We build automation for small and medium moulding shops. Their operators still reach into the injection moulding machine to take parts out, which slows the cycle and leaves parts dropped or scratched. We need a take-out robot that stands on the machine's fixed platen, enters the open mould from above, takes the moulding off the moving half and sets it down on a conveyor beside the machine. The conveyor is wheeled in and out, so the robot may not stand on the floor there.

Halls are low, and the usual hoist lifts 500 kg. The robot works two shifts in warm, oily air, behind the machine's guard. A stop or a power cut must drop neither the arm nor the moulding. Customers own grippers that must still fit.

| Need | Target or limit |
|---|---|
| Volume | 30 a year |
| Payload, gripper included | 12 kg |
| Mouldings held without a special gripper | to 2 kg |
| Travel: sideways / along the machine / down | 2,200 / 600 / 1,250 mm |
| Speed, same order | 1.6 / 1.0 / 2.4 m/s |
| Tool turns about the vertical | 90°, 120°/s |
| Tool tips from hanging to level | 90°, 150°/s |
| Sideways reach | at least 100 mm past the platen's middle |
| Tool raised | at least 50 mm above the platen's top |
| Height above the platen's top | at most 2,000 mm |
| Mass | at most 500 kg |
| Platen | eight M16, two rows 90 mm apart, pitch 120 mm; mould-side face 100 mm from the pattern's middle |
| Gripper face | four M6 on 56 x 56 mm, two 6 mm pins 56 mm apart |
| Supplies | 400 V three-phase, air at 6 bar |
| Machine signals | EUROMAP 67 |
| Cost, parts and assembly | at most €16,000 |

The designer's answer:

**What the loads are**

1. **Worst positions.** The frame is worst off with the carriage at the drop end and the arm fully out. I estimate 124 kg moving sideways: carriage 38, ram and head 46, the arm's two stages 18 and 10, payload 12. The wrist is worst off when the suction cups pull on a moulding that sticks. Four 30 mm cups at 0.8 bar give 4 x 707 mm² x 0.08 N/mm² = 226 N. A 2 kg moulding on upright cups, lifted at 6 m/s², asks 2 x 15.8 = 32 N along them, a friction of 0.14.

**Standing on the platen alone**

2. **Adapter and riser.** A floor post at the drop end would relieve the beam, but the conveyor needs that floor. The beam therefore overhangs from a welded riser. The riser's nose climbs at 20° and supports the beam to 1,030 mm from the platen's middle. Below it, a ribbed adapter takes the eight M16 in open bays that a spanner reaches from the side. The beam's underside is 560 mm above the platen, which leaves the raised tool 74 mm clear of the platen's top.

3. **A closed beam.** I choose 150 x 150 x 8 hollow section, I = (150⁴ − 134⁴)/12 = 15.3 x 10⁶ mm⁴. With all 124 kg placed at the tool's outermost line, 1,035 mm past the nose, it bends 1,216 N x 1,035³/(3EI) = 0.14 mm. An open channel with the same walls loses because the outstretched arm twists the beam, and the channel is some 300 times softer in torsion. Two size 25 rails, 106 mm apart, lie on welded strips.

**Reaching the mould and getting out again**

4. **A ram that slides as a whole.** A fixed cross arm would move less mass, but it would stand out more than 0.9 m from the beam during every sideways move. The 160 x 100 mm ram draws back to about half that. Its two rails run in four blocks on a saddle. Fully out, the telescope and payload (40 kg, 710 mm ahead of the front blocks) pull the rear pair up with 392 N x 710/178 = 1.6 kN, before the ram's own weight.

5. **A telescope under the low roof.** A single arm must still fill its upper guide block, about 1,016 mm above the platen, when it is down. Raised by 1,250 mm, it would reach at least 2,266 mm. Two stages of 625 mm reach 1,730 mm, including the cable chain. Even at full depth the wide middle stage stays above the platen's top, so only the 50 mm inner stage and the wrist enter the mould.

6. **The arm beside the ram.** The tool hangs 235 mm to the drop side of the ram's centre, so the stages pass the ram freely. The price is that the saddle runs 81 mm past the beam's far end plate, and the ram's motor 231 mm. The tool still gets 135 mm past the platen's middle.

**Three drives, each checked at its load**

7. **Sideways: belt.** The 1.5 kW motor stays on the beam. A rack would put motor and gearbox on the carriage, some 8 kg more to accelerate. Force is 4.8 N m x 10 x 0.84/0.0509 m = 790 N; 124 kg at 4 m/s² needs 496 N plus friction. At 3,000 rpm, 5 rev/s x 320 mm gives 1.6 m/s.

8. **Along the machine: belt.** 2.4 N m x 10 x 0.95/0.0318 m = 716 N, against 86 kg x 4 m/s² = 344 N. Speed is 5 rev/s x 200 mm = 1.0 m/s.

9. **Down: rack and belt.** A pinion drives a rack on the middle stage. A belt tied to head and inner stage doubles the travel, so no second motor rides on the arm. At the rack the loaded arm weighs (18 + 2 x 22) x 9.81 = 608 N, and the motor gives 4.8 x 5 x 0.95/0.024 = 950 N. It could reach 3.0 m/s at the tool; we rate it at 2.4.

**A wrist that the price allows**

10. **Air, not servos.** The tool only needs two positions on each axis, so two more servo axes would buy nothing. A vane actuator turns the wrist and a 50 mm cylinder tips it.
   - Turning: 12 kg x 4 m/s² x 0.118 m = 5.7 N m, against 7.6.
   - Tipping: with the tool level the payload asks 118 N x 0.126 m = 14.8 N m; the cylinder's pull gives 1,057 N x 25.4 mm = 26.8 N m.
   - The cups' pull, 226 N x 0.380 m = 86 N m, would bend the actuator's 12 mm shaft with about 500 MPa. A crossed roller bearing rated at 170 N m takes it instead, and the shaft carries torque only.

**When something stops or breaks**

11. **Holding.** The lift motor's spring brake gives 7.8 x 5/0.024 = 1,625 N at the rack, 2.7 times the loaded arm. Check valves lock the tipping cylinder. The vacuum and gripper valves let go only when powered.

12. **Catching.** If the telescope belt breaks, a steel striker lands on a buffer at the middle stage's lower end. The "arm up" switch reads a magnet in the inner stage, because the middle stage could be up while the inner one has dropped.

**Lines that move with the arm**

13. Three cable chains follow the axes. The carriage's hood holds one distribution board, so a single trunk cable serves all the switches and valves. The valves ride on the ram, so only one air hose runs through the first two chains. Hoses to the wrist hang in loops that take up its quarter turn.

**Making 30 a year**

- Frame: S235 plate and section, laser-cut or sawn, welded, straightened, then ground at the joints. Castings would need patterns.
- Belt clamps, ram end plates and most wrist parts: 6061, milled and anodised.
- Ram and both stages: 6063 extrusions; ram and middle stage have pads where the rail grooves are milled. Dies for the special profiles are the main dedicated tooling.
- Shafts, rack and pinion: C45, blackened.
- Covers: laser-cut sheet, bent or rolled.
- Bought: motors, gearboxes, guides, belts, chains, pneumatics.

**Assembly**

1. Bolt adapter, riser and beam together, set them square and ream the dowel holes; paint, then dowel and bolt again.
2. Fit the idler, the rails against their pins, the drive and the carriage; thread and tension the belt, then hang the cable tray and fit its chain.
3. Build the ram on the bench and bolt its saddle down.
4. Build the telescope with its head plate, then dowel it to the ram.
5. Dowel and strap the wrist to the inner stage.
6. Fit board, the other two chains and lines; close the covers and test the stop circuit.

**Service**

- Each belt is tensioned by jack screws at an accessible end: beam, ram tail, top of the middle stage.
- The hood lifts off over its cables.
- The tool plate changes without realignment, because its dowel holes are held within 0.02 mm.

**Check against the brief**

- Payload 12 kg: not yet shown below 6 bar, and at 6 bar met only within two limits that the control program must keep. With the tool level, vertical ramps stay below 6 m/s² and apart from horizontal ones, which takes 12 kg x 15.8 m/s² x 0.126 m = 23.9 N m of the cylinder's 26.8. With the wrist half turned, the two horizontal axes must not ramp together, as that asks 8.0 N m of a rated 7.6. But the cycle runs on down to 5 bar, where cylinder and actuator give only 22.3 and 6.3 N m. Gentler ramps or a higher switching pressure must be worked out, with the tool plate's weight and friction included. Both sums put the payload's centre in line with the tool face's middle; farther out, it must be lighter.
- Mouldings to 2 kg: met where friction exceeds 0.14, at 226 N of pull and with vertical ramps kept to 6 m/s² for upright cups too; grip on real surfaces to be tested, and cups with more grip chosen if it falls short.
- Travel 2,200 / 600 / 1,250 mm: met, with at least 3 mm left before each buffer.
- Speeds 1.6 / 1.0 / 2.4 m/s: met by motor speed and ratio.
- Wrist angles: met, between stops at 0 and 90°. 120 and 150°/s: to be tested with the throttles set.
- Past the platen's middle: met, 135 mm.
- Tool raised: met, 74 mm, also while it tips.
- Height: met, 1,730 mm.
- Mass: under 450 kg by estimate; to be weighed.
- Two shifts in warm, oily air: not shown. The life of guides, belts and gearboxes, the motors' heat, and how belts, hoses and silicone cups stand the oil have to be worked out.
- Platen: met, 2 x 4 holes at 90 and 120 mm, with the adapter 5 mm behind the mould-side face. Supplies: motors and pneumatics are chosen for them.
- Gripper face: hole pattern met, but a gripper may reach only 8 mm above the centres of its upper screws, where the wrist begins. Grippers that reach higher get one of two 6061 spacer plates from the robot's box, 70 x 70 mm with the same hole pattern: 20 mm thick to clear the wrist's 14 mm tail, or 50 mm if they reach over 50 mm above those centres, to clear the flip block and stop bar, which stand out 44 mm. Two pins in the plate's back locate it, and the gripper's screws, longer by its thickness, hold both. Its 0.3 or 0.7 kg count as payload, and as it sets the gripper farther out, the tipping and turning sums must be done again with it.
- EUROMAP 67: the robot's switches are provided; to be tested with the floor cabinet, which holds the interface and servo amplifiers and isn't designed here.
- Stop: brake and valves are chosen to hold arm and moulding; to be tested. Power cut: the same for the arm, but not met for the moulding without the air reservoir below.
- €16,000: not costed; parts, assembly and each robot's share of the dies must be priced before release. The air wrist, welded frame, standard drives and two guide sizes serve it; the extrusion dies work against it.

Weak spots, of which the first three must be mended before release and the last awaits your answer:
- The catch buffer takes 22 kg x 9.81 x 0.628 m = 135 J of its single 140 J, before its own squeeze adds a few joules. This is to be tested, and the buffer is replaced after one catch. A longer buffer with a clear reserve must take its place; the guide rail ends 4 mm above the present one, so the catch block must hold it lower. The buffer's length, the block's shape and their room in every motion have still to be worked out.
- If the air supply itself fails, the vacuum fades and a moulding can fall; a pressure switch stops the cycle below 5 bar. A power cut can stop the compressor too, so vacuum and gripper must get an air reservoir at the cabinet, behind a non-return valve and ahead of the lockable shut-off. It must last until the moulding is removed by hand; as the ejector blows all that time, its consumption must still be checked to size the reservoir.
- With its air vented, the wrist can drift about the vertical, even inside the mould. Its actuator needs check valves like the cylinder's, or a lock if the vanes leak too much.
- Six dowelled pairs are reamed together and can't be swapped singly. Can your service stock them as matched sets?

The model doesn't have the longer catch buffer with its lower seat yet, nor the air reservoir with its non-return valve, nor the two spacer plates for taller grippers, nor the turning actuator's check valves or lock.

design.py (build123d, millimetres) builds the pieces and their assembly, and ends with product, the parts list, where each made piece names the folder of its shop programs. Part 1 of 5:

FILE: design.py
"""Top-entry take-out robot for an injection moulding machine.

Three servo axes (traverse, kick, telescopic vertical) and an air wrist (swivel, flip).
z = 0 is the top of the fixed platen; the mould lies toward -x, the drop side toward -y.
"""

import math

from build123d import *


# ---------------------------------------------------------------- standards
PITCH = {3: 0.5, 4: 0.7, 5: 0.8, 6: 1.0, 8: 1.25, 10: 1.5, 12: 1.75, 16: 2.0}  # ISO 261, coarse
TAP_DRILL = {3: 2.5, 4: 3.3, 5: 4.2, 6: 5.0, 8: 6.8, 10: 8.5, 12: 10.2, 16: 14.0}
CLEAR = {3: 3.4, 4: 4.5, 5: 5.5, 6: 6.6, 8: 9.0, 10: 11.0, 12: 13.5, 16: 17.5}  # ISO 273, medium
COUNTERBORE = {3: 6.5, 4: 8.0, 5: 9.5, 6: 11.0, 8: 15.0, 10: 18.0}
CAP_HEAD = {3: (5.5, 2.5), 4: (7, 3), 5: (8.5, 4), 6: (10, 5), 8: (13, 6), 10: (16, 8), 12: (18, 10), 16: (24, 14)}  # ISO 4762: head, key
BUTTON_HEAD = {3: (5.7, 2), 4: (7.6, 2.5), 5: (9.5, 3), 6: (10.5, 4), 8: (14, 5)}  # ISO 7380: head, key
LOCK_WASHER = {4: (8, 0.5), 5: (10, 0.6), 8: (15, 0.8), 16: (24, 1.3)}  # captive and ribbed, on screws that clamp thin metal: outside, thickness
BEARINGS = {"6004": (20, 42, 12), "6001": (12, 28, 8), "6804": (20, 32, 7)}  # bore, outside, width
KEYWAY = {12: (4, 7.8), 19: (6, 12.3), 22: (6, 13.8), 25: (8, 15.8)}  # DIN 6885: width, and the hub's groove from the axis
KEY_SLIDE = 0.06  # DIN 6885 sliding fit: a hub's groove to D10
GUIDES = {  # ISO 12090 ball guides
    25: dict(rail_w=23, rail_h=22, screw=6, bolt_hole=7, seat=13, block_w=48, block_h=40, block_l=84, steel_l=58, holes=(35, 35), thread=8),
    20: dict(rail_w=20, rail_h=17.5, screw=5, bolt_hole=6, seat=9, block_w=44, block_h=30, block_l=77.5, steel_l=50.5, holes=(32, 36), thread=6),
}
RAIL_PITCH = 60
RAIL_SHOULDER, RAIL_PLAY = 3, 0.6  # a rail lies in a milled groove, pushed against one wall
BELT_PITCH, BELT_BACK, TOOTH_H, TOOTH_ROOT, TOOTH_TIP = 10, 2, 2.5, 7.3, 5  # ISO 17396 AT10
SHEET, SHEET_R = 1.5, 2  # covers: thickness and inside radius


def grid(us, vs):
    return [(u, v) for u in us for v in vs]


def pair(gap, middle=0):
    return (middle - gap / 2, middle + gap / 2)


def square(bolt_circle, centre=(0, 0)):
    """Four holes at 45 degrees on a bolt circle."""
    side = bolt_circle / math.sqrt(2)
    return grid(pair(side, centre[0]), pair(side, centre[1]))


def ring_of_six(bolt_circle):
    return [(bolt_circle / 2 * math.cos(k * math.pi / 3), bolt_circle / 2 * math.sin(k * math.pi / 3)) for k in range(6)]


def rail_stations(length, middle=0):
    return [middle - length / 2 + RAIL_PITCH * (k + 0.5) for k in range(length // RAIL_PITCH)]


def round_each(centres, spots):
    return [(a + u, b + v) for a, b in centres for u, v in spots]


def swapped(spots):
    return [(v, u) for u, v in spots]


BLOCK_HOLES = {size: grid(*map(pair, guide["holes"])) for size, guide in GUIDES.items()}  # across, along

# ---------------------------------------------------------------- strokes
TRAVERSE_RANGE = (-550, 1650)  # the tool passes the middle of the platen by 135
KICK_STROKE = 600
VERTICAL_STROKE = 1250
STAGE_STROKE = VERTICAL_STROKE / 2
PAYLOAD_KG = 12

# ---------------------------------------------------------------- adapter and riser
PLATE = 20
FACING_STOCK = 0.5  # each weldment is straightened, and its two joint plates are ground flat and parallel
FACED_T = PLATE - FACING_STOCK
ADAPTER_W, ADAPTER_L = 190, 600
WEB_L, RIB_W, RIB_H, RIB_PITCH = 560, 80, 90, 120
ADAPTER_H = RIB_H + 2 * FACED_T
RIB_YS = [k * RIB_PITCH for k in range(-2, 3)]
BAY_YS = [y + RIB_PITCH / 2 for y in RIB_YS[:-1]]
PLATEN_HOLES = grid(pair(90), BAY_YS)  # M16 into the platen
FOOT_HOLES = grid(pair(158), BAY_YS)  # M12
FOOT_DOWELS, FRAME_DOWEL_D = [(79, -280), (-79, 280)], 12
FOOT_L = 700
RISER_W, RISER_L, RISER_H = 120, 660, 392
RISER_WALL = 8
KNEE_Z, KNEE_R, NOSE_ANGLE, NOSE_Y = 125, 80, 20, -1030
NOSE_Z = KNEE_Z + (-NOSE_Y - RISER_L / 2) * math.tan(math.radians(NOSE_ANGLE))
RISER_TOP_Y = (-1100, 340)
RISER_Z = ADAPTER_H + FACED_T

# ---------------------------------------------------------------- beam; heights from its underside
BEAM = Vector(0, 0, RISER_Z + RISER_H + FACED_T)
BEAM_SIDE, BEAM_R, BEAM_Y = 150, 12, (-2150, 400)
BEAM_WALL = 8  # EN 10210 hollow section
BEAM_SEAM = 254  # the idler's end is milled as a short length and welded on
BEAM_BOLTS = grid(pair(40), (-960, -570, -180, 210))  # M16
BEAM_DOWELS = grid((0,), (-1010, 160))
STRIP_X, STRIP_H = (-12.5, 19.5), 12  # from the rail's middle toward the beam's
RAIL_PIN_D, RAIL_PIN_L = 5, 16  # a row of pins is each traverse rail's datum
RAIL_PINS = grid(((GUIDES[25]["rail_w"] + RAIL_PIN_D) / 2,), range(-1200, 1201, 400))
TRAVERSE_RAIL_XS, TRAVERSE_RAIL_L, TRAVERSE_RAIL_Y = pair(106), 2520, -880
TRAVERSE_RAIL_HOLES = grid(TRAVERSE_RAIL_XS, rail_stations(TRAVERSE_RAIL_L, TRAVERSE_RAIL_Y))
END_T, END_H, END_REACH, END_WING = 15, 230, 130, 110
PULLEY_Y, PULLEY_Z = -2226, 131
GEAR_PLATE_X, GEAR_PLATE_FRONT, GEAR_PLATE_H = (31, 41), 82, 132
GEAR_PLATE_BACK = BEAM_Y[0] - END_T - PULLEY_Y
WORM_BOX_W, WORM_CENTRES, WORM_FLANGE_Z, WORM_SPIGOT, WORM_BOLTS, WORM_HUB_L = 85, 50, 82, 70, 85, 92  # size 50 worm gearbox
WORM_BOX_X = GEAR_PLATE_X[1] + WORM_BOX_W / 2
SHAFT_D, SHAFT_COLLAR_D, KEY_L, KEY_H, KEY_SEAT = 25, 32, 40, 7, 4
SHAFT_PLAY, SHAFT_THREAD, KEY_XS = 0.02, 20, (4.5, WORM_BOX_X)
BEARING_GRIP, SEAT_GRIP, DOWEL_GRIP, AXLE_PLAY = 0.01, 0.02, 0.02, 0.01  # ISO 286: k5 in a bearing, N7 round it, P7 round a dowel, g6 on an axle that stands still
JACK_XS, TAKE_UP = pair(100), 12
AXLE_GROOVE_D, AXLE_GROOVE_W, AXLE_CLIP_T = 18, 1.3, 1.2  # crescent ring for a 20 shaft

# Belt drives: pulley teeth, radius under the belt's land, belt width, centres, idler width and bearing
TRAVERSE = dict(teeth=32, r=50, belt=32, span=2550, idler=37, bearing="6004")
KICK = dict(teeth=20, r=30.9, belt=25, span=910, idler=31, bearing="6001")
TELESCOPE = dict(teeth=20, r=30.9, belt=16, span=920, idler=20, bearing="6001")
IDLER_Y = PULLEY_Y + TRAVERSE["span"]
TRAVERSE_PULLEY_W, TRAVERSE_PULLEY_HUB, KICK_PULLEY_HUB = 40, 9, 6
SHAFT_COLLAR = (TRAVERSE_PULLEY_W / 2 + TRAVERSE_PULLEY_HUB, WORM_BOX_X - WORM_HUB_L / 2)
# The traverse pulley runs between the gearbox and a 6004 in the bearing plate, which stands on four posts
PULLEY_RING_T, BEARING_PLATE, BEARING_POST_D, BEARING_POSTS, BEARING_SINK = 1, (120, 100, 15), 14, grid(pair(104), pair(68)), 6.5
BEARING_FLOAT = 1  # the gearbox locates the shaft, so the 6004's outer ring slides in a seat this much deeper than it is wide
BEARING_PLATE_X = -TRAVERSE_PULLEY_W / 2 - PULLEY_RING_T
JOURNAL_X = (BEARING_PLATE_X - BEARINGS["6004"][2], 1 - TRAVERSE_PULLEY_W / 2)
GROOVE_W, GROOVE_H, GROOVE_FLANK = TOOTH_TIP, TOOTH_H + 0.1, 30  # the flanks take the cutter's 30 degrees for the belt's 25
# Belt clamps: length, width, toothed plate's thickness, screw, holes (along, across)
TRAVERSE_CLAMP = dict(l=180, w=54, t=12, screw=5, holes=grid((-60, 0, 60), pair(44)), belt=TRAVERSE["belt"])
KICK_CLAMP = dict(l=160, w=50, t=10, screw=5, holes=grid((-60, 0, 60), pair(38)), belt=KICK["belt"])
HEAD_CLAMP = dict(l=120, w=34, t=8, screw=4, holes=grid((-40, 0, 40), pair(26)), belt=TELESCOPE["belt"])
INNER_CLAMP = dict(HEAD_CLAMP, l=180, holes=grid((-70, 0, 70), pair(26)))
# Pulley covers: reach before and behind the axis, inside height, depth, the screws' depth and places (along, side)
TRAVERSE_COVER = dict(front=GEAR_PLATE_FRONT, back=GEAR_PLATE_BACK - 1, h=GEAR_PLATE_H, depth=79, screw_z=74.5, screws=[(40, 1), (40, -1), (-60, -1)])
KICK_COVER = dict(front=50, back=49, h=100, depth=69, screw_z=62, screws=[(16, 1), (16, -1)])

# ---------------------------------------------------------------- chain tray
TRAY_X, TRAY_Y, FLOOR_END, FLOOR_T = (90, 236), (-2015, 405), -450, 2
ANGLE, ANGLE_T = 35, 3
TRAY_MID = sum(TRAY_X) / 2
BAR_W, BAR_T, BAR_START, BAR_SCREW_XS = 40, 8, 12, (25, 50)
BAR_YS = (TRAY_Y[0] + BAR_W / 2, TRAY_Y[1] - BAR_W / 2)
TRAY_SCREWS = grid((-1600, -1200, -600, -100), (22,))
PLUGS = grid((150,), (-1070, -950))
PLUG_HOLES, PLUG_WINDOW = grid(pair(32), pair(83)), (35, 60)  # heavy-duty connector, size 10B
ENTRY_T, ENTRIES = 5, grid(pair(16), pair(26))
AIR_INLET = (188, -1010)
EARTH_STUD, LOCK_WASHER_T, EARTH_LUG_T = (188, -1070), 0.7, 1.2
FLAG_L, FLAG_T, FLAG_Z, FLAG_HOLES = 50, 3, 120, pair(30)
FLAG_YS = (-2080, 220)
ZONE_Y, ZONE_L, ZONE_HOLES = -1510, 1200, range(-560, 561, 280)  # the cam under the 'outside the mould area' switch

# ---------------------------------------------------------------- carriage; y from the ram's centre line
CARRIAGE = BEAM + (0, -1280, BEAM_SIDE + STRIP_H + GUIDES[25]["block_h"])
CARRIAGE_X, CARRIAGE_Y, CARRIAGE_NOTCH = (-148, 213), (-280, 120), (105, -40)
GRINDING_STOCK = 0.25
CARRIAGE_T = PLATE - 2 * GRINDING_STOCK  # ground flat on both faces
BUFFER_D, BUFFER_L, BUFFER_END, BUFFER_STUD = 36, 33, 24, 9  # 16 of stroke, which every axis has free behind its range
DRIVE_BUFFERS = grid(pair(94), (209,))  # meet the carriage plate's edge
TRAVERSE_BLOCKS = grid(TRAVERSE_RAIL_XS, (-220, -52))  # the carriage's rear runs on over the beam's far end
TRAVERSE_CLAMP_Y = -201  # its screws pass through the carriage plate, under the hood
TRAVERSE_ANCHOR_H = CARRIAGE.Z - BEAM.Z - PULLEY_Z - TRAVERSE["r"]
SINK, DEEP_SINK = 7, 9  # depth of the counterbores up to M6, and for M8
SENSOR_H, SENSOR_GAP, SENSOR_HOLES = 40, 2.5, grid(pair(27), (0,))
TRAVERSE_SENSORS = [(92, -250), (92, -150), (-92, -250)]
LEAD_HOLES = grid(pair(236), (-262,))
SADDLE = CARRIAGE + (0, 0, CARRIAGE_T)
SADDLE_X, SADDLE_Y, SADDLE_NOTCH, SADDLE_T, SADDLE_SINK = (-270, 90), (-108, 126), (-200, -78.5), 35, 10
SADDLE_BOLTS = grid((-50, 70), (-93, 104))
SADDLE_DOWELS, DOWEL_D, SMALL_DOWEL_D = [(-120, -93), (10, 104)], 10, 6
KICK_RAIL_YS, SHORT_RAIL_L = pair(110), 900
KICK_BLOCKS = grid((-226, -48), KICK_RAIL_YS)
KICK_CLAMP_X, KICK_POST_X = -185, -160
POST, POST_FOOT, POST_HOLES = (20, 34, 75), (70, 22), grid(pair(50), pair(18))
STOP_REACH, STOP_OFFSET, OVERTRAVEL = 55, 25, 3
LUG, LUG_HOLES, LUG_SINK = (50, 25, SENSOR_H), grid(pair(26), (0,)), 18
STOP_SPAN = POST[0] / 2 + BUFFER_L + OVERTRAVEL + LUG[0] / 2  # from a post to a lug at the stroke's end
TRAVERSE_LUGS = grid(pair(184), (BEAM_Y[1] - BUFFER_L - OVERTRAVEL - LUG[0] / 2 - CARRIAGE.Y - TRAVERSE_RANGE[1],))  # under the carriage
IDLER_BUFFERS = [(x, CARRIAGE.Z - BEAM.Z - STOP_OFFSET) for x, _ in TRAVERSE_LUGS]
HOOD_Y, HOOD_H, HOOD_R, HOOD_SMALL_R, HOOD_SKIRT = (CARRIAGE_Y[0], -120), 236, 100, 30, 18
LEAD_NOTCH = ((-108, -84), 48)
HOOD_SCREWS = {"-x": (-260, -140), "+x": (-265, -240)}
BOARD, BOARD_AT, BOARD_HOLES, PILLAR_H = (80, 140, 1.6), (-103, -198), grid(pair(70), (-65, 20, 65)), 15
# The board's sockets: trunk, head sensors, valves, three traverse switches, two kick switches
BOARD_SOCKETS = {"J1": (24, -30), "J2": (24, 14), "J3": (24, 44), "J4": (-24, -48), "J5": (-24, -24), "J6": (-24, 0), "J7": (-24, 24), "J8": (-24, 48)}

# ---------------------------------------------------------------- ram; heights from its underside
RAM = SADDLE + (0, 0, SADDLE_T + GUIDES[20]["block_h"])
RAM_X, RAM_W, RAM_H = (-290, 615), 160, 100
RAM_SIDE, RAM_FLOOR, RAM_ROOF, RAM_PAD = 12, 10, 6, 40
KICK_RAIL_X = RAM_X[1] - SHORT_RAIL_L / 2
KICK_RAIL_HOLES = grid(rail_stations(SHORT_RAIL_L, KICK_RAIL_X), KICK_RAIL_YS)
RAM_END_HOLES = grid(pair(RAM_W - RAM_SIDE), (12, 50, 88))
NOSE_T, TAIL_T, END_DROP = 20, 15, 18
KICK_ANCHOR_H = 17
KICK_PULLEY_X = RAM_X[0] - NOSE_T - KICK_COVER["front"]
KICK_PULLEY_Z = KICK_ANCHOR_H + KICK["r"] - GUIDES[20]["block_h"]
KICK_IDLER_X = KICK_PULLEY_X + KICK["span"]
PLANET_D, PLANET_L, PLANET_PILOT, PLANET_BOLTS, PLANET_SHAFT, PLANET_COLLAR, PLANET_TIP = 90, 110, 68, 80, 22, 20, 56  # size 90 planetary gearbox
MOTOR_PLATE_T = 15
MOTOR_PLATE_Y = KICK["idler"] / 2 + KICK_PULLEY_HUB + PLANET_COLLAR
MOTOR_PLATE_HOLES = grid((MOTOR_PLATE_Y - MOTOR_PLATE_T / 2,), (-28, 16, 40))  # heights from the pulley's axis
FORK_X, FORK_W, FORK_H, FORK_THROAT, FORK_JACKS, SHIM, IDLER_PLAY = (-20, 52), 55.6, 36, 38, pair(20), 2, 0.2
KICK_POST = (KICK_POST_X, RAM_W / 2 + STOP_OFFSET)
KICK_SENSORS = grid(pair(2 * STOP_SPAN, KICK_POST_X), KICK_POST[1:])
KICK_LUGS = grid((KICK_POST_X - STOP_SPAN, KICK_POST_X + STOP_SPAN + KICK_STROKE), (STOP_REACH - GUIDES[20]["block_h"],))
HEAD_BOLTS, HEAD_DOWELS = grid((-225, -170, -115), (23, 77)), grid((-198, -142), (50,))
DUCT_X, DUCT_W, DUCT_H, DUCT_WALL = (-90, 560), 40, 30, 2
DUCT_Y = (DUCT_W - RAM_W) / 2
DUCT_SCREW_XS = (-50, 235, 520)
VALVES_AT, VALVE_HOLES = (320, 5), grid(pair(98), pair(68))
EJECTOR_AT, EJECTOR_HOLES = (432, -17), grid(pair(74), (0,))
SENSOR_BOX_AT, SENSOR_BOX_HOLES, SENSOR_BOX_PORTS = (-262, 0), grid((0,), pair(122)), range(-45, 46, 15)

# ---------------------------------------------------------------- vertical arm; from the middle stage's lower end
ARM = RAM + (-320, -160, -157)
RAM_FROM_ARM = [(RAM.X - ARM.X, RAM.Z - ARM.Z)]
STAGE_W, STAGE_D, STAGE_L = 90, 40, 995
GUIDE_X, BELT_X, NOTCH_W, NOTCH_L = -16, 26, 24, 76
STAGE_WALL, STAGE_CELL = 10, (15, 33)
BACK_RAIL_Z, BACK_RAIL_L, FRONT_RAIL_Z, STAGE_PAD_END = 515, 960, 492, 6
BACK_RAIL_HOLES = grid((GUIDE_X,), rail_stations(BACK_RAIL_L, BACK_RAIL_Z))
FRONT_RAIL_HOLES = grid((GUIDE_X,), rail_stations(SHORT_RAIL_L, FRONT_RAIL_Z))
TELESCOPE_ZS = (37, 37 + TELESCOPE["span"])
HEAD_BLOCKS, INNER_BLOCKS = grid((GUIDE_X,), (115, 285)), grid((GUIDE_X,), (730, 874))
HEAD_CLAMP_Z, INNER_CLAMP_Z = 142, 802
STAGE_TAKE_UP, STAGE_AXLE_X, STAGE_AXLE_L, STAGE_JACKS = 6, 25.5, 44, pair(32)
FORK_AXLE_L, LOWER_AXLE_L, PULLER_THREAD, AXLE_GRIP = 55, 40, 12, 0.03  # the two axles that are pressed into their housings
# If the telescope belt breaks, the striker on the inner stage lands on the catch's buffer: 22 kg x 0.63 m, 135 J
CATCH_X, CATCH_Y, CATCH_T, CATCH_HOLES = (-48, 17), (-44, 20), 20, grid((-39, GUIDE_X, 8), (-15,))
CATCH_BUFFER, CATCH_BUFFER_AT, CATCH_BUFFER_HOLES = (46, 24, 38), (GUIDE_X, -36), grid(pair(26), (0,))
STRIKER, STRIKER_BRIDGE, STRIKER_GAP, STRIKER_HOLES = (46, 24, 25), 10, 22, grid(pair(32), pair(12))
STRIKER_Z = CATCH_BUFFER[2] + OVERTRAVEL + STAGE_STROKE + STRIKER[1] / 2
HEAD_Y = STAGE_D / 2 + GUIDES[25]["block_h"]
HEAD_LEFT, HEAD_TOP, HEAD_POCKET = -140, 370, 10
HEAD_ANCHOR_H = HEAD_Y - TELESCOPE["r"]
MODULE, PINION_TEETH, BACKLASH, PINION_HUB, PINION_L, PINION_FACE = 2, 24, 0.1, 36, 41, 22
RACK_PITCH = MODULE * math.pi
RACK_GAPS, RACK_W, RACK_BACK, RACK_Y = 109, 20, 22, 10
RACK_X = -STAGE_W / 2 - RACK_BACK  # the pitch line
PINION_AT = (RACK_X - MODULE * PINION_TEETH / 2, 315)
RACK_Z = PINION_AT[1] - 4.5 * RACK_PITCH
RACK_HOLES = grid((RACK_BACK - 8,), range(30, 660, 125))
FIN_W, FIN_T, FIN_STOCK = 16, 10, 1
LIFT_POST = (STAGE_W / 2 + STOP_OFFSET, 205)
LIFT_SENSORS = grid(LIFT_POST[:1], pair(110, LIFT_POST[1]))
LIFT_LUGS = grid((HEAD_Y - STOP_REACH,), (LIFT_POST[1] - STOP_SPAN, LIFT_POST[1] + STOP_SPAN + STAGE_STROKE))
HOSE_HOLE = (112, 300)
GUARD_T, GUARD_FRONT, GUARD_Z, GUARD_REACH, GUARD_ROOF, GUARD_SCREWS = 2, -8, 110, 86, 67, grid((HEAD_Y + PLATE / 2,), (240, 345))
COVER_FRONT, COVER_BACK, COVER_SCREWS, GREASE_HOLES = -104, -9, grid((-15,), (100, 365, 630, 895)), grid((28,), (14, 44))
INNER_SIDE, INNER_Z = 50, (-102, 915)
INNER_WALL, INNER_SEAT, INNER_PIN_X = 8, 5, 13  # the wall, what is left of it under a screw's head, and its dowels
INNER_Y = -STAGE_D / 2 - GUIDES[20]["block_h"] - INNER_SIDE / 2
INNER_ANCHOR_H = -INNER_Y - INNER_SIDE / 2 - TELESCOPE["r"]
TONGUE_L, TONGUE_T, TONGUE_R, TONGUE_HOLES = 56, 11.5, 6.5, pair(36)
ANCHOR_DOWELS = [(INNER_PIN_X, INNER_CLAMP_Z + z) for z in TONGUE_HOLES]
SLOT_MOUTH, SLOT_W, SLOT_LIP, SLOT_DEPTH = 8, 14, 3, 9  # slot 8
CHAIN_LUG_W, CHAIN_LUG_T, CHAIN_LUG_Z, CHAIN_LUG_SCREWS = 26, 4, (878, 960), grid((0,), (888, 906))
BRACKET_T, BRACKET_R, BRACKET_GAP, BRACKET_SCREWS = 5, 5, 3, grid((165,), (295, 350))
ARM_SWITCH_AT, MAGNET_Y, MAGNET_D = (-63, 200), 10, 10  # reads the inner stage through the cover when the arm is right up

# ---------------------------------------------------------------- wrist; from the inner stage's lower end
WRIST = ARM + (GUIDE_X, INNER_Y, INNER_Z[0])
WRIST_BLOCK_H, STRAP_T, STRAP_TOP, HOSE_EXIT_Z, HOSE_EXIT_D = 16, 5, 64, 25, 22
STRAP_SLOT_SCREWS, STRAP_BLOCK_SCREWS = grid((0,), (12, 42)), grid(pair(12), (-8,))
STRAP_DOWELS = [(-INNER_PIN_X, 20), (INNER_PIN_X, 34)]  # as seen from outside
TABLE_SIDE, TABLE_H, TABLE_HOLES, TABLE_PILOT = 63, 38, grid(pair(32), pair(32)), 14
TABLE_BOLTS, TABLE_SPIGOT, TABLE_SHAFT, TABLE_SHAFT_L = grid(pair(44), pair(26)), 38, 12, 34
TABLE_FLOAT = 0.1  # of the actuator's shaft in the yoke, so that only the roller bearing centres the wrist
TABLE_PORTS = [(-8, -11), (8, -27)]
# The wrist hangs in a crossed roller bearing, and the actuator only turns it; a dog on the yoke meets a shock absorber at each end
ROLLER_BORE, ROLLER_RACE, ROLLER_D, ROLLER_W, ROLLER_OUTER_PCD, ROLLER_INNER_PCD = 20, 36, 70, 12, 57, 28
ROLLER_OUTER_HOLES, ROLLER_INNER_HOLES = ring_of_six(ROLLER_OUTER_PCD), ring_of_six(ROLLER_INNER_PCD)
SWIVEL_SIDE, SWIVEL_T, SWIVEL_REGISTER, SWIVEL_EAR, ROLLER_SINK, YOKE_BOSS, YOKE_SPIGOT = 76, 14, 2, (12, 56), 3.5, (35, 1), 8
DOG_R, DOG_D, DOG_L, ABSORBER_D, ABSORBER_L, ABSORBER_PITCH = 48, 8, 40, 8, 41, 1
ROLLER_Z = -WRIST_BLOCK_H - TABLE_H - SWIVEL_T + SWIVEL_REGISTER - ROLLER_W
YOKE_Z, YOKE_H, YOKE_W, CHEEK_GAP, CHEEK_T = ROLLER_Z - YOKE_BOSS[1], 18, 60, 66, 10
YOKE_SCREWS = grid(pair(42), (YOKE_Z - YOKE_H / 2,))
PIVOT, CYLINDER_PIN = Vector(-8, 0, -326), Vector(5, 0, -115)
CRANK, CRANK_ANGLE, PIN_D = 34, -45, 12
PIN_PLAY, PIN_GROOVE_D, PIN_GROOVE_W, PIN_GROOVE_FROM = 0.04, 9, 1.15, CHEEK_GAP / 2 + CHEEK_T + 0.1  # grooves for DIN 6799 9
CRANK_PIN = Vector(CRANK, 0, 0).rotate(Axis.Y, -CRANK_ANGLE)
CYLINDER_LINE = CYLINDER_PIN - PIVOT - CRANK_PIN
# ISO 21287 size 50: M12 x 1.25 rod, G1/8 ports, MP2 clevis 60 wide for a 12 pin; ISO 8139 rod end
CYLINDER_SIDE, CYLINDER_BORE, CYLINDER_Z, CYLINDER_PORTS, CLEVIS_W = 64, 50, (-122, -27), (-36, -113), 60
ROD_THREAD, ROD_THREAD_L, ROD_NUT_H, ROD_END_L, PORT_D, PORT_PITCH = 12, 22, 6, 50, 9.7, 0.907
CYLINDER_STROKE, PISTON_GAP = 50, 1  # the stop screws keep the piston off both caps
FLIP = WRIST + PIVOT
FLIP_W, FLIP_SLOT, TAIL_X, SET_SCREW_Y = 64, 20, (-8, 6), -20
FLIP_TOP, FLIP_HORN, FLIP_NOSE = 20, -36, 37
STOP_BAR_X, STOP_BAR_Z, STOP_BAR_SLOT, STOP_BAR_SCREWS = (-38, 34), (48, 64), (6, 26), grid((-14, 2), (56,))
FLIP_STOPS = [(-28, 23, FLIP_TOP), (22, 23, FLIP_NOSE)]  # where the screws' heads meet the flip block, at 0 and at 90
STOP_SCREW_L, STOP_HEAD_H, STOP_NUT_H = 35, 5.3, 4
TUBE_XS, TUBE_Y, TUBE_CLIP = (0, -10), 54, (13, -285)  # the vacuum tubes behind the far cheek, and their clip's screw
COUPLING_AT, COUPLING_HOLES, COUPLING_PORTS = (21, -220), grid((0,), pair(50)), (14, 24)  # air and signal for a mould's own gripper
TOOL_W, TOOL_T, TOOL_TOP, TOOL_TIPS = 76, 12, -47, (-187, -157)
TOOL_SCREWS = grid(pair(44), pair(22, -68))
TOOL_DOWELS = grid(pair(20), (-68,))
TOOL_PIN_PLAY, TOOL_PIN_POSITION = 0.02, 0.02  # the plate's holes slide over them, and are held so close that any plate fits any wrist
TOOL_Z = -126
GRIPPER_THREADS, GRIPPER_PINS = grid(pair(56), pair(56, TOOL_Z)), grid(pair(56), (TOOL_Z,))  # the tool face: four M6 and two 6 H7
CUP_ROWS, CUP_YS, CUP_D, CUP_H, STEM_L = pair(32, TOOL_Z)[::-1], pair(32), 30, 18, 50  # the stems set the lips ahead of the whole wrist

# ---------------------------------------------------------------- energy chains
# In a chain's own x and z, from the rear of its fixed end. links: between the two ends; bend: the turn of a link in the loop;
# sag: of the fixed run; hangs: whether it hangs from its moving end, with both runs free; moving: the pin of the moving end; pays: its way for 1 mm of the axis.
BIG_LINK = dict(piece="Wide", pitch=56, h=40, w=90, wall=4, pin=14, screw=5, holes=pair(28))
SMALL_LINK = dict(piece="Narrow", pitch=35, h=26, w=46, wall=3, pin=9, screw=4, holes=pair(14))
CHAIN_SEAT_H, SEAT_L, LIFT_LOOP = 35, 40, 133
LINK_TURN, LINK_PLAY, END_PLAY = 30, 3, 0.8  # degrees between a link's stops, past them, and back from an end
CHAIN_LUG_X = GUIDE_X + INNER_SIDE / 2 - INNER_WALL - CHAIN_LUG_T
BRACKET_X = CHAIN_LUG_X + LIFT_LOOP
TRAVERSE_CHAIN = dict(BIG_LINK, axis="traverse", ends=("frame", "carriage"), first=1, links=29, bend=30, sag=0, hangs=False, pays=1,
                      moving=(-504, SADDLE.Z - BEAM.Z - ANGLE_T - FLOOR_T), plane=Plane(BEAM + (TRAY_MID, -813, ANGLE_T + FLOOR_T + BIG_LINK["h"] / 2), (0, 1, 0), (0, 0, 1)))
KICK_CHAIN = dict(BIG_LINK, axis="kick", ends=("carriage", "ram"), first=TRAVERSE_CHAIN["links"] + 1, links=27, bend=22.5, sag=3.5, hangs=False, pays=-1,
                  moving=(-144, 290), plane=Plane(SADDLE + (44, -175, CHAIN_SEAT_H + BIG_LINK["h"] / 2), (1, 0, 0), (0, 0, 1)))
LIFT_CHAIN = dict(SMALL_LINK, axis="vertical", ends=("ram", "arm"), first=1, links=25, bend=30, sag=0, hangs=True, pays=-1,
                  moving=(705, LIFT_LOOP), plane=Plane(ARM + (BRACKET_X - SMALL_LINK["h"] / 2, INNER_Y, 260), (0, 0, 1), (-1, 0, 0)))
CHAINS = (TRAVERSE_CHAIN, KICK_CHAIN, LIFT_CHAIN)


def chain_links(chain, travel=0):
    """Rear pin and heading of the fixed end, each link and the moving end, with the axis at travel."""
    pitch, count = chain["pitch"], chain["links"]
    end_u, end_v = chain["moving"][0] + chain["pays"] * travel, chain["moving"][1]
    straight, lean = count / 2, 0
    for _ in range(200):
        low = lean * chain["hangs"] - chain["sag"]
        headings = [0, *[min(max(low, (k - straight) * chain["bend"]), 180 - lean) for k in range(1, count + 1)], 180]
        u, v, links = 0, 0, []
        for heading in headings:
            links.append((u, v, heading))
            u, v = u + pitch * math.cos(math.radians(heading)), v + pitch * math.sin(math.radians(heading))
        straight += (end_u - links[-1][0]) / (2 * pitch)
        lean += math.degrees((end_v - links[-1][1]) / (count * pitch))
    return links


def chain_foot(chain, end):
    """Middle of the face by which the fixed (0) or the moving (-1) end is screwed down."""
    u, v = chain["moving"] if end else (chain["pitch"], 0)
    return chain["plane"].from_local_coords((u - chain["pitch"] / 2, 0, v - chain["h"] / 2))


TRAY_CHAIN_HOLES = [(TRAY_MID + x, chain_foot(TRAVERSE_CHAIN, 0).Y) for x in BIG_LINK["holes"]]
CARRIAGE_CHAIN_HOLES = [(TRAY_MID + x, chain_foot(TRAVERSE_CHAIN, -1).Y - CARRIAGE.Y) for x in BIG_LINK["holes"]]
SEAT_AT = chain_foot(KICK_CHAIN, 0) - SADDLE
SEAT_HOLES = [(SEAT_AT.X, SEAT_AT.Y + y) for y in BIG_LINK["holes"]]
SHELF_AT = chain_foot(KICK_CHAIN, -1) - ARM
SHELF_HOLES = [(SHELF_AT.X, SHELF_AT.Y + y) for y in BIG_LINK["holes"]]
BRACKET_CHAIN_HOLES = [(INNER_Y + y, chain_foot(LIFT_CHAIN, 0).Z - ARM.Z) for y in SMALL_LINK["holes"]]
LUG_CHAIN_HOLES = [(y, chain_foot(LIFT_CHAIN, -1).Z - ARM.Z) for y in SMALL_LINK["holes"]]

# Servo motors: flange, body length, encoder cap, pilot, bolt circle, screw; all with a 19 x 40 keyed shaft
TRAVERSE_MOTOR = dict(side=100, body=124, cap=45, pilot=95, bolts=115, screw=8)
KICK_MOTOR = dict(side=80, body=90, cap=35, pilot=70, bolts=90, screw=6)
LIFT_MOTOR = dict(side=100, body=150, cap=45, pilot=95, bolts=115, screw=8)
MOTOR_SHAFT, MOTOR_SHAFT_L, MOTOR_FLANGE = 19, 40, 10
TRAVERSE_RATIO, KICK_RATIO, LIFT_RATIO = 10, 10, 5

# ================================================================ features
# A face is named by the way it looks ("+z") and its level; places on it by the two other coordinates, in the order x, y, z.
CUT = Mode.SUBTRACT
ON_BASE = (Align.CENTER, Align.CENTER, Align.MIN)


def way(side):
    return Vector(*[float(side[0] + "1") * (axis == side[1]) for axis in "xyz"])


def point(side, level, spot):
    coordinates = list(spot)
    coordinates.insert("xyz".index(side[-1]), level)
    return Vector(*coordinates)


def sites(side, level, spots, origin=Vector(), x=None):
    """A location at each spot, its z looking out of the face."""
    x = x or ("+y" if side[1] == "x" else "+x")
    return [Location(Plane(origin + point(side, level, spot), way(x), way(side))) for spot in spots]


def site(side, level, spot, origin=Vector(), x=None):
    return sites(side, level, [spot], origin, x)[0]


def outline(*corners):
    """A sketch through corners (u, v) or (u, v, radius)."""
    with BuildSketch(mode=Mode.PRIVATE) as shape:
        Polygon(*[corner[:2] for corner in corners], align=None)
        for u, v, radius in (corner for corner in corners if len(corner) == 3):
            fillet(shape.vertices().sort_by_distance((u, v, 0))[0], radius)
    return shape.sketch


def panel(us, vs, radius=0):
    """A rectangular sketch between two values of u and two of v."""
    with BuildSketch(mode=Mode.PRIVATE) as shape:
        with Locations((sum(us) / 2, sum(vs) / 2)):
            Rectangle(abs(us[1] - us[0]), abs(vs[1] - vs[0]))
        if radius:
            fillet(shape.vertices(), radius)
    return shape.sketch


def slots(spots, centres, width, angle=0):
    with BuildSketch(mode=Mode.PRIVATE) as shape:
        with Locations(*spots):
            SlotCenterToCenter(centres, width, rotation=angle)
    return shape.sketch


def prism(axis, span, sketch, mode=Mode.ADD):
    """Extrudes a sketch between two levels of an axis."""
    plane = {"x": Plane.YZ, "y": Plane.XZ, "z": Plane.XY}[axis]
    extrude(Pos(point(axis, min(span), (0, 0))) * (plane * sketch), max(span) - min(span), dir=way("+" + axis), mode=mode)


def block(xs, ys, zs, radius=0, mode=Mode.ADD):
    prism("z", zs, panel(xs, ys, radius), mode)


def drum(axis, span, d, spots=((0, 0),), mode=Mode.ADD):
    with Locations(*sites("+" + axis, min(span), spots)):
        Cylinder(d / 2, max(span) - min(span), align=ON_BASE, mode=mode)


def hexagon(span, flats, mode=Mode.ADD):
    with BuildSketch(mode=Mode.PRIVATE) as shape:
        RegularPolygon(flats / 2, 6, major_radius=False)
    prism("z", span, shape.sketch, mode)


def turned(*corners, mode=Mode.ADD):
    """Revolves corners (radius, z) about z."""
    return revolve(Plane.XZ * outline(*corners), Axis.Z, mode=mode)


def sink(side, level, spots, *steps):
    """Holes whose wall runs through steps (diameter, depth)."""
    with BuildPart(mode=Mode.PRIVATE) as tool:
        turned((0, 0), *[(d / 2, -depth) for d, depth in steps], *[(0, -steps[-1][1])] * bool(steps[-1][0]))
    with Locations(*sites(side, level, spots)):
        add(tool.part, mode=CUT)


def drill(side, level, spots, d, depth):
    sink(side, level, spots, (d, 0), (d, depth))


def seat(side, level, spots, d, depth):
    """A fitting bore with a lead-in of 0.5."""
    sink(side, level, spots, (d + 1, 0), (d, 0.5), (d, depth))


def counterbore(side, level, spots, screw, sunk, depth):
    sink(side, level, spots, (COUNTERBORE[screw], 0), (COUNTERBORE[screw], sunk), (CLEAR[screw], sunk), (CLEAR[screw], depth))


def countersink(side, level, spots, screw, depth):
    head = 2.24 * screw  # ISO 10642
    sink(side, level, spots, (head, 0), (CLEAR[screw], (head - CLEAR[screw]) / 2), (CLEAR[screw], depth))


def tap_through(side, level, spots, screw, depth):
    drill(side, level, spots, screw, depth)


def tap_blind(side, level, spots, screw, depth, drilled=None):
    core, drilled = TAP_DRILL[screw], drilled or depth + 3 * PITCH[screw]
    sink(side, level, spots, (screw, 0), (screw, depth), (core, depth), (core, drilled), (0, drilled + 0.3 * core))


def flange(corner, run, turn, width, leg, t=SHEET, r=SHEET_R):
    """A square bend and its leg. corner: the middle of the inside corner, which the sheet reaches along run and leaves along turn."""
    section = outline((-r - 1, 0), (0, 0, r), (0, leg), (t, leg), (t, -t, r + t), (-r - 1, -t))
    extrude(Plane(corner, way(run), way(run).cross(way(turn))) * section, width / 2, both=True)


def keyed_bore(d, span, slide=0):
    drum("z", span, d, mode=CUT)
    block((0, KEYWAY[d][1]), pair(KEYWAY[d][0] + slide), span, mode=CUT)


def shaft_key(d, span):
    block((0, KEYWAY[d][1] - 0.3), pair(KEYWAY[d][0]), span)


# ================================================================ adapter and riser
def make_adapter_base():
    with BuildPart() as piece:
        block(pair(ADAPTER_W), pair(ADAPTER_L), (0, FACED_T), 5)
        drill("+z", FACED_T, PLATEN_HOLES, CLEAR[16], FACED_T)
    return piece.part


def make_adapter_top():
    with BuildPart() as piece:
        block(pair(ADAPTER_W), pair(ADAPTER_L), (0, FACED_T), 5)
        drill("+z", FACED_T, PLATEN_HOLES, 25, FACED_T)  # the way in for the platen's screws
        tap_through("+z", FACED_T, FOOT_HOLES, 12, FACED_T)
        seat("+z", FACED_T, FOOT_DOWELS, FRAME_DOWEL_D - DOWEL_GRIP, FACED_T)
    return piece.part


def make_adapter_web():
    with BuildPart() as piece:
        block(pair(PLATE), pair(WEB_L), (0, RIB_H))
    return piece.part


def make_adapter_rib():
    with BuildPart() as piece:
        block(pair(RIB_W), pair(PLATE), (0, RIB_H))
    return piece.part


def make_riser_foot():
    with BuildPart() as piece:
        block(pair(ADAPTER_W), pair(FOOT_L), (0, FACED_T), 5)
        drill("+z", FACED_T, FOOT_HOLES, CLEAR[12], FACED_T)
        seat("-z", 0, FOOT_DOWELS, FRAME_DOWEL_D, FACED_T)
        drill("+z", FACED_T, [(0, 0)], 40, FACED_T)  # vent
    return piece.part


def make_riser_side():
    front, back = pair(RISER_L)
    with BuildPart() as piece:
        prism("x", pair(RISER_WALL), outline((front, 0), (back, 0), (back, RISER_H), (NOSE_Y, RISER_H), (NOSE_Y, NOSE_Z), (front, KNEE_Z, KNEE_R)))
    return piece.part


def make_riser_front():
    front, t, slope = -RISER_L / 2, RISER_WALL, math.radians(NOSE_ANGLE)
    inner_knee = (front + t, KNEE_Z + t * math.tan(math.pi / 4 - slope / 2), KNEE_R + t)
    inner_nose = (NOSE_Y + t * math.sin(slope), NOSE_Z + t * math.cos(slope))
    with BuildPart() as piece:
        prism("x", pair(RISER_W - 2 * t), outline((front, 0), (front + t, 0), inner_knee, inner_nose, (NOSE_Y, NOSE_Z), (front, KNEE_Z, KNEE_R)))
    return piece.part


def make_riser_back():
    with BuildPart() as piece:
        block(pair(RISER_W - 2 * RISER_WALL), (-RISER_WALL, 0), (0, RISER_H))
    return piece.part


def make_riser_top():
    with BuildPart() as piece:
        block(pair(BEAM_SIDE - 10), RISER_TOP_Y, (0, FACED_T), 5)
        tap_through("+z", FACED_T, BEAM_BOLTS, 16, FACED_T)
        seat("+z", FACED_T, BEAM_DOWELS, FRAME_DOWEL_D - DOWEL_GRIP, FACED_T)
    return piece.part


# ================================================================ beam and traverse drive
def beam_length(start, end):
    wall = BEAM_WALL
    with BuildSketch(Plane.XZ, mode=Mode.PRIVATE) as section:
        with Locations((0, BEAM_SIDE / 2)):
            RectangleRounded(BEAM_SIDE, BEAM_SIDE, BEAM_R)
            RectangleRounded(BEAM_SIDE - 2 * wall, BEAM_SIDE - 2 * wall, BEAM_R - wall, mode=CUT)
    prism("y", (start, end), section.sketch_local)
    drill("+z", BEAM_SIDE, [(x, y) for x, y in TRAVERSE_RAIL_HOLES if start < y < end], CLEAR[6], wall)  # room for tap and screw tip
    tap_through("-z", 0, grid(BAR_SCREW_XS, [y for y in BAR_YS if start < y < end]), 8, wall)


def make_beam():
    half, wall = BEAM_SIDE / 2, BEAM_WALL
    with BuildPart() as piece:
        beam_length(BEAM_Y[0], BEAM_SEAM)
        drill("-z", 0, BEAM_BOLTS, CLEAR[16], wall)
        seat("-z", 0, BEAM_DOWELS, FRAME_DOWEL_D, wall)
        drill("+z", BEAM_SIDE, BEAM_BOLTS + BEAM_DOWELS, 25, wall)  # the way in for those screws and for the dowel holes' drill and reamer
        tap_through("+x", half, TRAY_SCREWS, 8, wall)
        tap_through("+x", half, [(y + along, FLAG_Z) for y in FLAG_YS for along in FLAG_HOLES], 5, wall)
        tap_through("-x", -half, [(ZONE_Y + along, FLAG_Z) for along in ZONE_HOLES], 5, wall)
    return piece.part


def make_idler_box():
    with BuildPart() as piece:
        beam_length(BEAM_SEAM, BEAM_Y[1])
        block(pair(48), (IDLER_Y - 62, BEAM_Y[1] + 20), (BEAM_SIDE - BEAM_WALL, BEAM_SIDE), 8, CUT)  # the idler's window
        prism("x", pair(BEAM_SIDE), slots([(IDLER_Y, PULLEY_Z)], TAKE_UP, BEARINGS["6004"][0] + 0.4), CUT)
    return piece.part


def make_rail_strip():
    with BuildPart() as piece:
        block(STRIP_X, pair(TRAVERSE_RAIL_L), (0, STRIP_H))
        tap_through("+z", STRIP_H, grid((0,), rail_stations(TRAVERSE_RAIL_L)), 6, STRIP_H)
        seat("+z", STRIP_H, RAIL_PINS, RAIL_PIN_D - DOWEL_GRIP, STRIP_H)
    return piece.part


def make_drive_end_plate():
    with BuildPart() as piece:
        prism("y", (-END_T, 0), outline((-BEAM_SIDE / 2, 0, 3), (END_REACH, 0, 3), (END_REACH, END_H - 40, 10), (65, END_H, 10), (-BEAM_SIDE / 2, END_H, 10)))
        prism("y", (-END_T, 0), slots(grid((0,), pair(2 * TRAVERSE["r"], PULLEY_Z)), TRAVERSE["belt"], 16), CUT)  # the belt's two runs
        tap_through("+y", 0, DRIVE_BUFFERS, 8, END_T)
    return piece.part


def make_idler_end_plate():
    """The carriage passes over it; its wings carry the buffers."""
    top = CARRIAGE.Z - BEAM.Z - 6
    side = [(BEAM_SIDE / 2, 0, 3), (BEAM_SIDE / 2, top - 96, 20), (END_WING, top - 40, 10), (END_WING, top, 10)]
    with BuildPart() as piece:
        prism("y", (0, END_T), outline(*side, *[(-x, z, r) for x, z, r in reversed(side)]))
        drill("-y", 0, grid(JACK_XS, (PULLEY_Z,)), CLEAR[8], END_T)
        tap_through("-y", 0, IDLER_BUFFERS, 8, END_T)
    return piece.part


def make_gear_plate():
    inside, outside = GEAR_PLATE_X
    with BuildPart() as piece:
        block(GEAR_PLATE_X, (-GEAR_PLATE_FRONT, GEAR_PLATE_BACK), pair(GEAR_PLATE_H))
        seat("+x", outside, [(0, 0)], WORM_SPIGOT, 4)
        drill("+x", outside, [(0, 0)], 44, outside - inside)
        countersink("-x", inside, square(WORM_BOLTS), 8, outside - inside)
        tap_through("+x", outside, BEARING_POSTS, 6, outside - inside)
        for along, side in TRAVERSE_COVER["screws"]:
            tap_blind("+z" if side > 0 else "-z", side * GEAR_PLATE_H / 2, [((inside + outside) / 2, along)], 4, 8)
    return piece.part


def make_bearing_plate():
    """z = 0 is the face toward the pulley."""
    (length, height, t), (_, outside, width) = BEARING_PLATE, BEARINGS["6004"]
    with BuildPart() as piece:
        block(pair(length), pair(height), (-t, 0), 5)
        seat("+z", 0, [(0, 0)], outside, width + BEARING_FLOAT)
        drill("+z", 0, [(0, 0)], outside - 6, t)
        counterbore("-z", -t, BEARING_POSTS, 6, BEARING_SINK, t)
    return piece.part


def make_bearing_post():
    with BuildPart() as piece:
        drum("z", (0, GEAR_PLATE_X[0] - BEARING_PLATE_X), BEARING_POST_D)
        Hole(CLEAR[6] / 2)
    return piece.part


def pulley_cover(size):
    """A tray with three sides, open toward +x; the pulley's axis is z."""
    half = size["h"] / 2
    with BuildPart() as piece:
        block((SHEET_R - size["front"], size["back"]), pair(size["h"] - 2 * SHEET_R), (-SHEET, 0))
        flange((-size["front"], 0, 0), "-x", "+z", size["h"] - 2 * SHEET_R, size["depth"])
        for run in ("-y", "+y"):
            flange(way(run) * half + ((size["back"] + SHEET_R - size["front"]) / 2, 0, 0), run, "+z", size["front"] + size["back"] - SHEET_R, size["depth"])
        for along, side in size["screws"]:
            drum("y", (side * half, side * (half + SHEET)), CLEAR[4], [(along, size["screw_z"])], CUT)
    return piece.part


def make_traverse_cover():
    return pulley_cover(TRAVERSE_COVER)


def make_kick_cover():
    return pulley_cover(KICK_COVER)


def make_drive_shaft():
    r, collar, journal = (SHAFT_D - SHAFT_PLAY) / 2, SHAFT_COLLAR_D / 2, (BEARINGS["6004"][0] + BEARING_GRIP) / 2
    (start, step), (left, right), end = JOURNAL_X, SHAFT_COLLAR, WORM_BOX_X + WORM_HUB_L / 2 - 1
    width = KEYWAY[SHAFT_D][0]
    with BuildPart() as piece:
        turned((0, start), (journal - 1, start), (journal, start + 1), (journal, step), (r - 1, step), (r, step + 1), (r, left), (collar, left), (collar, right),
               (r, right), (r, end - 1), (r - 1, end), (0, end))
        prism("x", (SHAFT_D / 2 - KEY_SEAT, SHAFT_D), slots(grid((0,), KEY_XS), KEY_L - width, width, 90), CUT)
        tap_blind("+z", end, [(0, 0)], 8, SHAFT_THREAD)
    return piece.part


def idler(drive):
    """A flanged roller on which the belt's teeth run, with a bearing seat in each face."""
    _, outside, width = BEARINGS[drive["bearing"]]
    half, tread, rim, bore = drive["idler"] / 2, drive["r"] - TOOTH_H, drive["r"] + BELT_BACK, (outside - SEAT_GRIP) / 2
    side = [(tread, half - 1.5), (rim, half - 1.5), (rim, half), (bore + 0.5, half), (bore, half - 0.5), (bore, half - width), (outside / 2 - 2, half - width)]
    with BuildPart() as piece:
        turned(*side, *[(r, -z) for r, z in reversed(side)])
    return piece.part


def make_traverse_idler():
    return idler(TRAVERSE)


def make_kick_idler():
    return idler(KICK)


def make_telescope_idler():
    return idler(TELESCOPE)


def grooved_pin(d, length, groove_d, groove_from, groove_w):
    r, half = d / 2, length / 2
    side = [(r, groove_from), (groove_d / 2, groove_from), (groove_d / 2, groove_from + groove_w), (r, groove_from + groove_w), (r, half - 1), (r - 1, half), (0, half)]
    turned(*side, *[(x, -z) for x, z in reversed(side)])


def make_idler_axle():
    d = BEARINGS["6004"][0]
    with BuildPart() as piece:
        grooved_pin(d - AXLE_PLAY, BEAM_SIDE, AXLE_GROOVE_D, TRAVERSE["idler"] / 2, AXLE_GROOVE_W)
        tap_through("+x", d, grid((0,), JACK_XS), 8, 2 * d)
    return piece.part


def switch_cam(length, holes):
    top = CARRIAGE.Z - SENSOR_H - SENSOR_GAP - BEAM.Z - FLAG_Z - FLAG_T
    with BuildPart() as piece:
        block((0, FLAG_T), pair(length), (-12, top - SHEET_R))
        flange((FLAG_T, 0, top), "+z", "+x", length, 28, FLAG_T)
        drill("+x", FLAG_T, grid(holes, (0,)), CLEAR[5], FLAG_T)
    return piece.part

def make_flag():
    return switch_cam(FLAG_L, FLAG_HOLES)


def make_zone_cam():
    return switch_cam(ZONE_L, ZONE_HOLES)


# ================================================================ chain tray
def tray_angle(toward):
    prism("y", TRAY_Y, outline(*[(toward * x, z) for x, z in ((0, 0), (ANGLE, 0), (ANGLE, ANGLE_T), (ANGLE_T, ANGLE_T), (ANGLE_T, ANGLE), (0, ANGLE))]))


def make_inner_angle():
    with BuildPart() as piece:
        tray_angle(1)
        drill("-x", 0, TRAY_SCREWS, CLEAR[8], ANGLE_T)
    return piece.part


def make_outer_angle():
    with BuildPart() as piece:
        tray_angle(1)
    return piece.part


def make_tray_floor():
    with BuildPart() as piece:
        block((TRAY_X[0] + ANGLE_T, TRAY_X[1] - ANGLE_T), (TRAY_Y[0] + FLOOR_T + SHEET_R, FLOOR_END), (0, FLOOR_T))
        flange((TRAY_MID, TRAY_Y[0] + FLOOR_T, FLOOR_T), "-y", "+z", TRAY_X[1] - TRAY_X[0] - 2 * ANGLE_T, ANGLE - FLOOR_T, FLOOR_T)
        for x, y in PLUGS:
            block(pair(PLUG_WINDOW[0], x), pair(PLUG_WINDOW[1], y), (0, FLOOR_T), 3, CUT)
        drill("+z", FLOOR_T, round_each(PLUGS, PLUG_HOLES), CLEAR[4], FLOOR_T)
        drill("+z", FLOOR_T, TRAY_CHAIN_HOLES, CLEAR[5], FLOOR_T)
        drill("+z", FLOOR_T, [AIR_INLET], 14.5, FLOOR_T)
        drill("+z", FLOOR_T, [EARTH_STUD], CLEAR[6], FLOOR_T)
    return piece.part


def make_tray_bar():
    with BuildPart() as piece:
        block((BAR_START, TRAY_X[1]), pair(BAR_W), (-BAR_T, 0), 2)
        drill("+z", 0, grid(BAR_SCREW_XS, (0,)), CLEAR[8], BAR_T)
    return piece.part


def make_tray_spacer():
    with BuildPart() as piece:
        drum("z", (0, TRAY_X[0] - BEAM_SIDE / 2), 18)
        Hole(CLEAR[8] / 2)
    return piece.part


# ================================================================ carriage
def make_carriage_plate():
    (left, right), (front, back), (notch_x, notch_y) = CARRIAGE_X, CARRIAGE_Y, CARRIAGE_NOTCH
    with BuildPart() as piece:
        prism("z", (0, CARRIAGE_T), outline((left, front, 2), (right, front, 2), (right, notch_y, 5), (notch_x, notch_y, 10), (notch_x, back, 5), (left, back, 5)))
        counterbore("+z", PLATE, round_each(TRAVERSE_BLOCKS, BLOCK_HOLES[25]), 6, SINK, PLATE)
        counterbore("+z", PLATE, round_each([(0, TRAVERSE_CLAMP_Y)], swapped(TRAVERSE_CLAMP["holes"])), 5, SINK, PLATE)
        drill("+z", PLATE, [(x, y) for x, y in round_each([(KICK_CLAMP_X, 0)], KICK_CLAMP["holes"]) if x > left], 11, PLATE)  # the way in for the kick clamp's screws
        tap_through("+z", PLATE, SADDLE_BOLTS, 10, PLATE)
        seat("+z", CARRIAGE_T, SADDLE_DOWELS, DOWEL_D - DOWEL_GRIP, CARRIAGE_T)
        tap_through("+z", PLATE, round_each(TRAVERSE_LUGS, swapped(LUG_HOLES)), 8, PLATE)
        tap_through("+z", PLATE, CARRIAGE_CHAIN_HOLES + SEAT_HOLES, 5, PLATE)
        tap_blind("+z", CARRIAGE_T, round_each([BOARD_AT], BOARD_HOLES), 3, 8)
        tap_blind("-z", 0, round_each(TRAVERSE_SENSORS, swapped(SENSOR_HOLES)), 4, 9)
        drill("+z", PLATE, LEAD_HOLES, 18, PLATE)
        for (side, ys), edge in zip(HOOD_SCREWS.items(), CARRIAGE_X):
            tap_blind(side, edge, grid(ys, (PLATE / 2,)), 5, 11)
    return piece.part


def toothed_plate(clamp):
    """Lies under the belt, whose land is at z = 0. It has a groove for each tooth."""
    grooves = [(BELT_PITCH * (k + 0.5) - clamp["l"] / 2, 0) for k in range(clamp["l"] // BELT_PITCH)]
    with BuildPart() as piece:
        block(pair(clamp["l"]), pair(clamp["w"]), (-clamp["t"], 0), 2)
        with BuildPart(mode=Mode.PRIVATE) as groove:
            extrude(Pos(0, 0, -GROOVE_H) * slots([(0, 0)], clamp["belt"], GROOVE_W, 90), GROOVE_H, taper=-GROOVE_FLANK)
        with Locations(*grooves):
            add(groove.part, mode=CUT)
        tap_through("+z", 0, clamp["holes"], clamp["screw"], clamp["t"])
    return piece.part


def anchor_body(clamp, height):
    """Bears on the toothed plate; its channel takes the belt's back."""
    block(pair(clamp["l"]), pair(clamp["w"]), (0, height))
    block(pair(clamp["l"]), pair(clamp["belt"] + 1), (0, BELT_BACK), mode=CUT)
    drill("-z", 0, clamp["holes"], CLEAR[clamp["screw"]], height)


def anchor(clamp, height):
    with BuildPart() as piece:
        anchor_body(clamp, height)
    return piece.part


def make_traverse_clamp():
    return toothed_plate(TRAVERSE_CLAMP)


def make_kick_clamp():
    return toothed_plate(KICK_CLAMP)


def make_head_clamp():
    return toothed_plate(HEAD_CLAMP)


def make_inner_clamp():
    return toothed_plate(INNER_CLAMP)


def make_traverse_anchor():
    return anchor(TRAVERSE_CLAMP, TRAVERSE_ANCHOR_H)


def make_kick_anchor():
    return anchor(KICK_CLAMP, KICK_ANCHOR_H)


def make_head_anchor():
    return anchor(HEAD_CLAMP, HEAD_ANCHOR_H)


def make_inner_anchor():
    reach, under = BELT_X - GUIDE_X, INNER_ANCHOR_H - TONGUE_T
    with BuildPart() as piece:
        block(pair(TONGUE_L), (0, reach + 12), (under, INNER_ANCHOR_H))
        anchor_body(INNER_CLAMP, INNER_ANCHOR_H)
        fillet([piece.edges().sort_by_distance((x, INNER_CLAMP["w"] / 2, under + TONGUE_T / 2))[0] for x in pair(TONGUE_L)], TONGUE_R)
        counterbore("-z", under, grid(TONGUE_HOLES, (reach,)), 6, TONGUE_T - STRAP_T, TONGUE_T)
        seat("-z", under, grid(TONGUE_HOLES, (reach - INNER_PIN_X,)), SMALL_DOWEL_D, TONGUE_T)
    return piece.part


def make_saddle():
    """The notch is the head plate's room when the ram runs back onto its buffer."""
    (left, right), (front, back), (notch_x, notch_y) = SADDLE_X, SADDLE_Y, SADDLE_NOTCH
    with BuildPart() as piece:
        prism("z", (0, SADDLE_T), outline((left, notch_y, 5), (notch_x, notch_y, 10), (notch_x, front, 10), (right, front, 10), (right, back, 10), (left, back, 10)))
        seat("-z", 0, SADDLE_DOWELS, DOWEL_D, SADDLE_T)
        counterbore("+z", SADDLE_T, SADDLE_BOLTS, 10, SADDLE_SINK, SADDLE_T)
        counterbore("-z", 0, round_each(KICK_BLOCKS, swapped(BLOCK_HOLES[20])), 5, SADDLE_SINK, SADDLE_T)
        counterbore("-z", 0, round_each([(KICK_CLAMP_X, 0)], KICK_CLAMP["holes"]), 5, SADDLE_SINK, SADDLE_T)
        counterbore("-z", 0, round_each([KICK_POST], POST_HOLES), 8, SADDLE_SINK, SADDLE_T)
        tap_blind("+z", SADDLE_T, round_each(KICK_SENSORS, SENSOR_HOLES), 4, 9)
    return piece.part


def make_stop_post():
    """Its foot lies along the travel; a buffer stands on each face."""
    (t, width, height), (length, foot) = POST, POST_FOOT
    side = [(length / 2, 0), (length / 2, foot), (t / 2, foot, 7), (t / 2, height, 2)]
    with BuildPart() as piece:
        prism("y", pair(width), outline(*side, *[(-x, *rest) for x, *rest in reversed(side)]))
        tap_through("+x", t / 2, [(0, STOP_REACH)], 8, t)
        tap_through("-z", 0, POST_HOLES, 8, foot)
    return piece.part


def make_stop_lug():
    with BuildPart() as piece:
        block(pair(LUG[0]), pair(LUG[1]), (0, LUG[2]), 1)
        counterbore("+z", LUG[2], LUG_HOLES, 8, LUG_SINK, LUG[2])
    return piece.part


def make_chain_seat():
    with BuildPart() as piece:
        block(pair(SEAT_L), pair(BIG_LINK["w"]), (-CHAIN_SEAT_H, 0), 3)
        drill("+z", 0, grid((0,), BIG_LINK["holes"]), CLEAR[5], CHAIN_SEAT_H)
    return piece.part
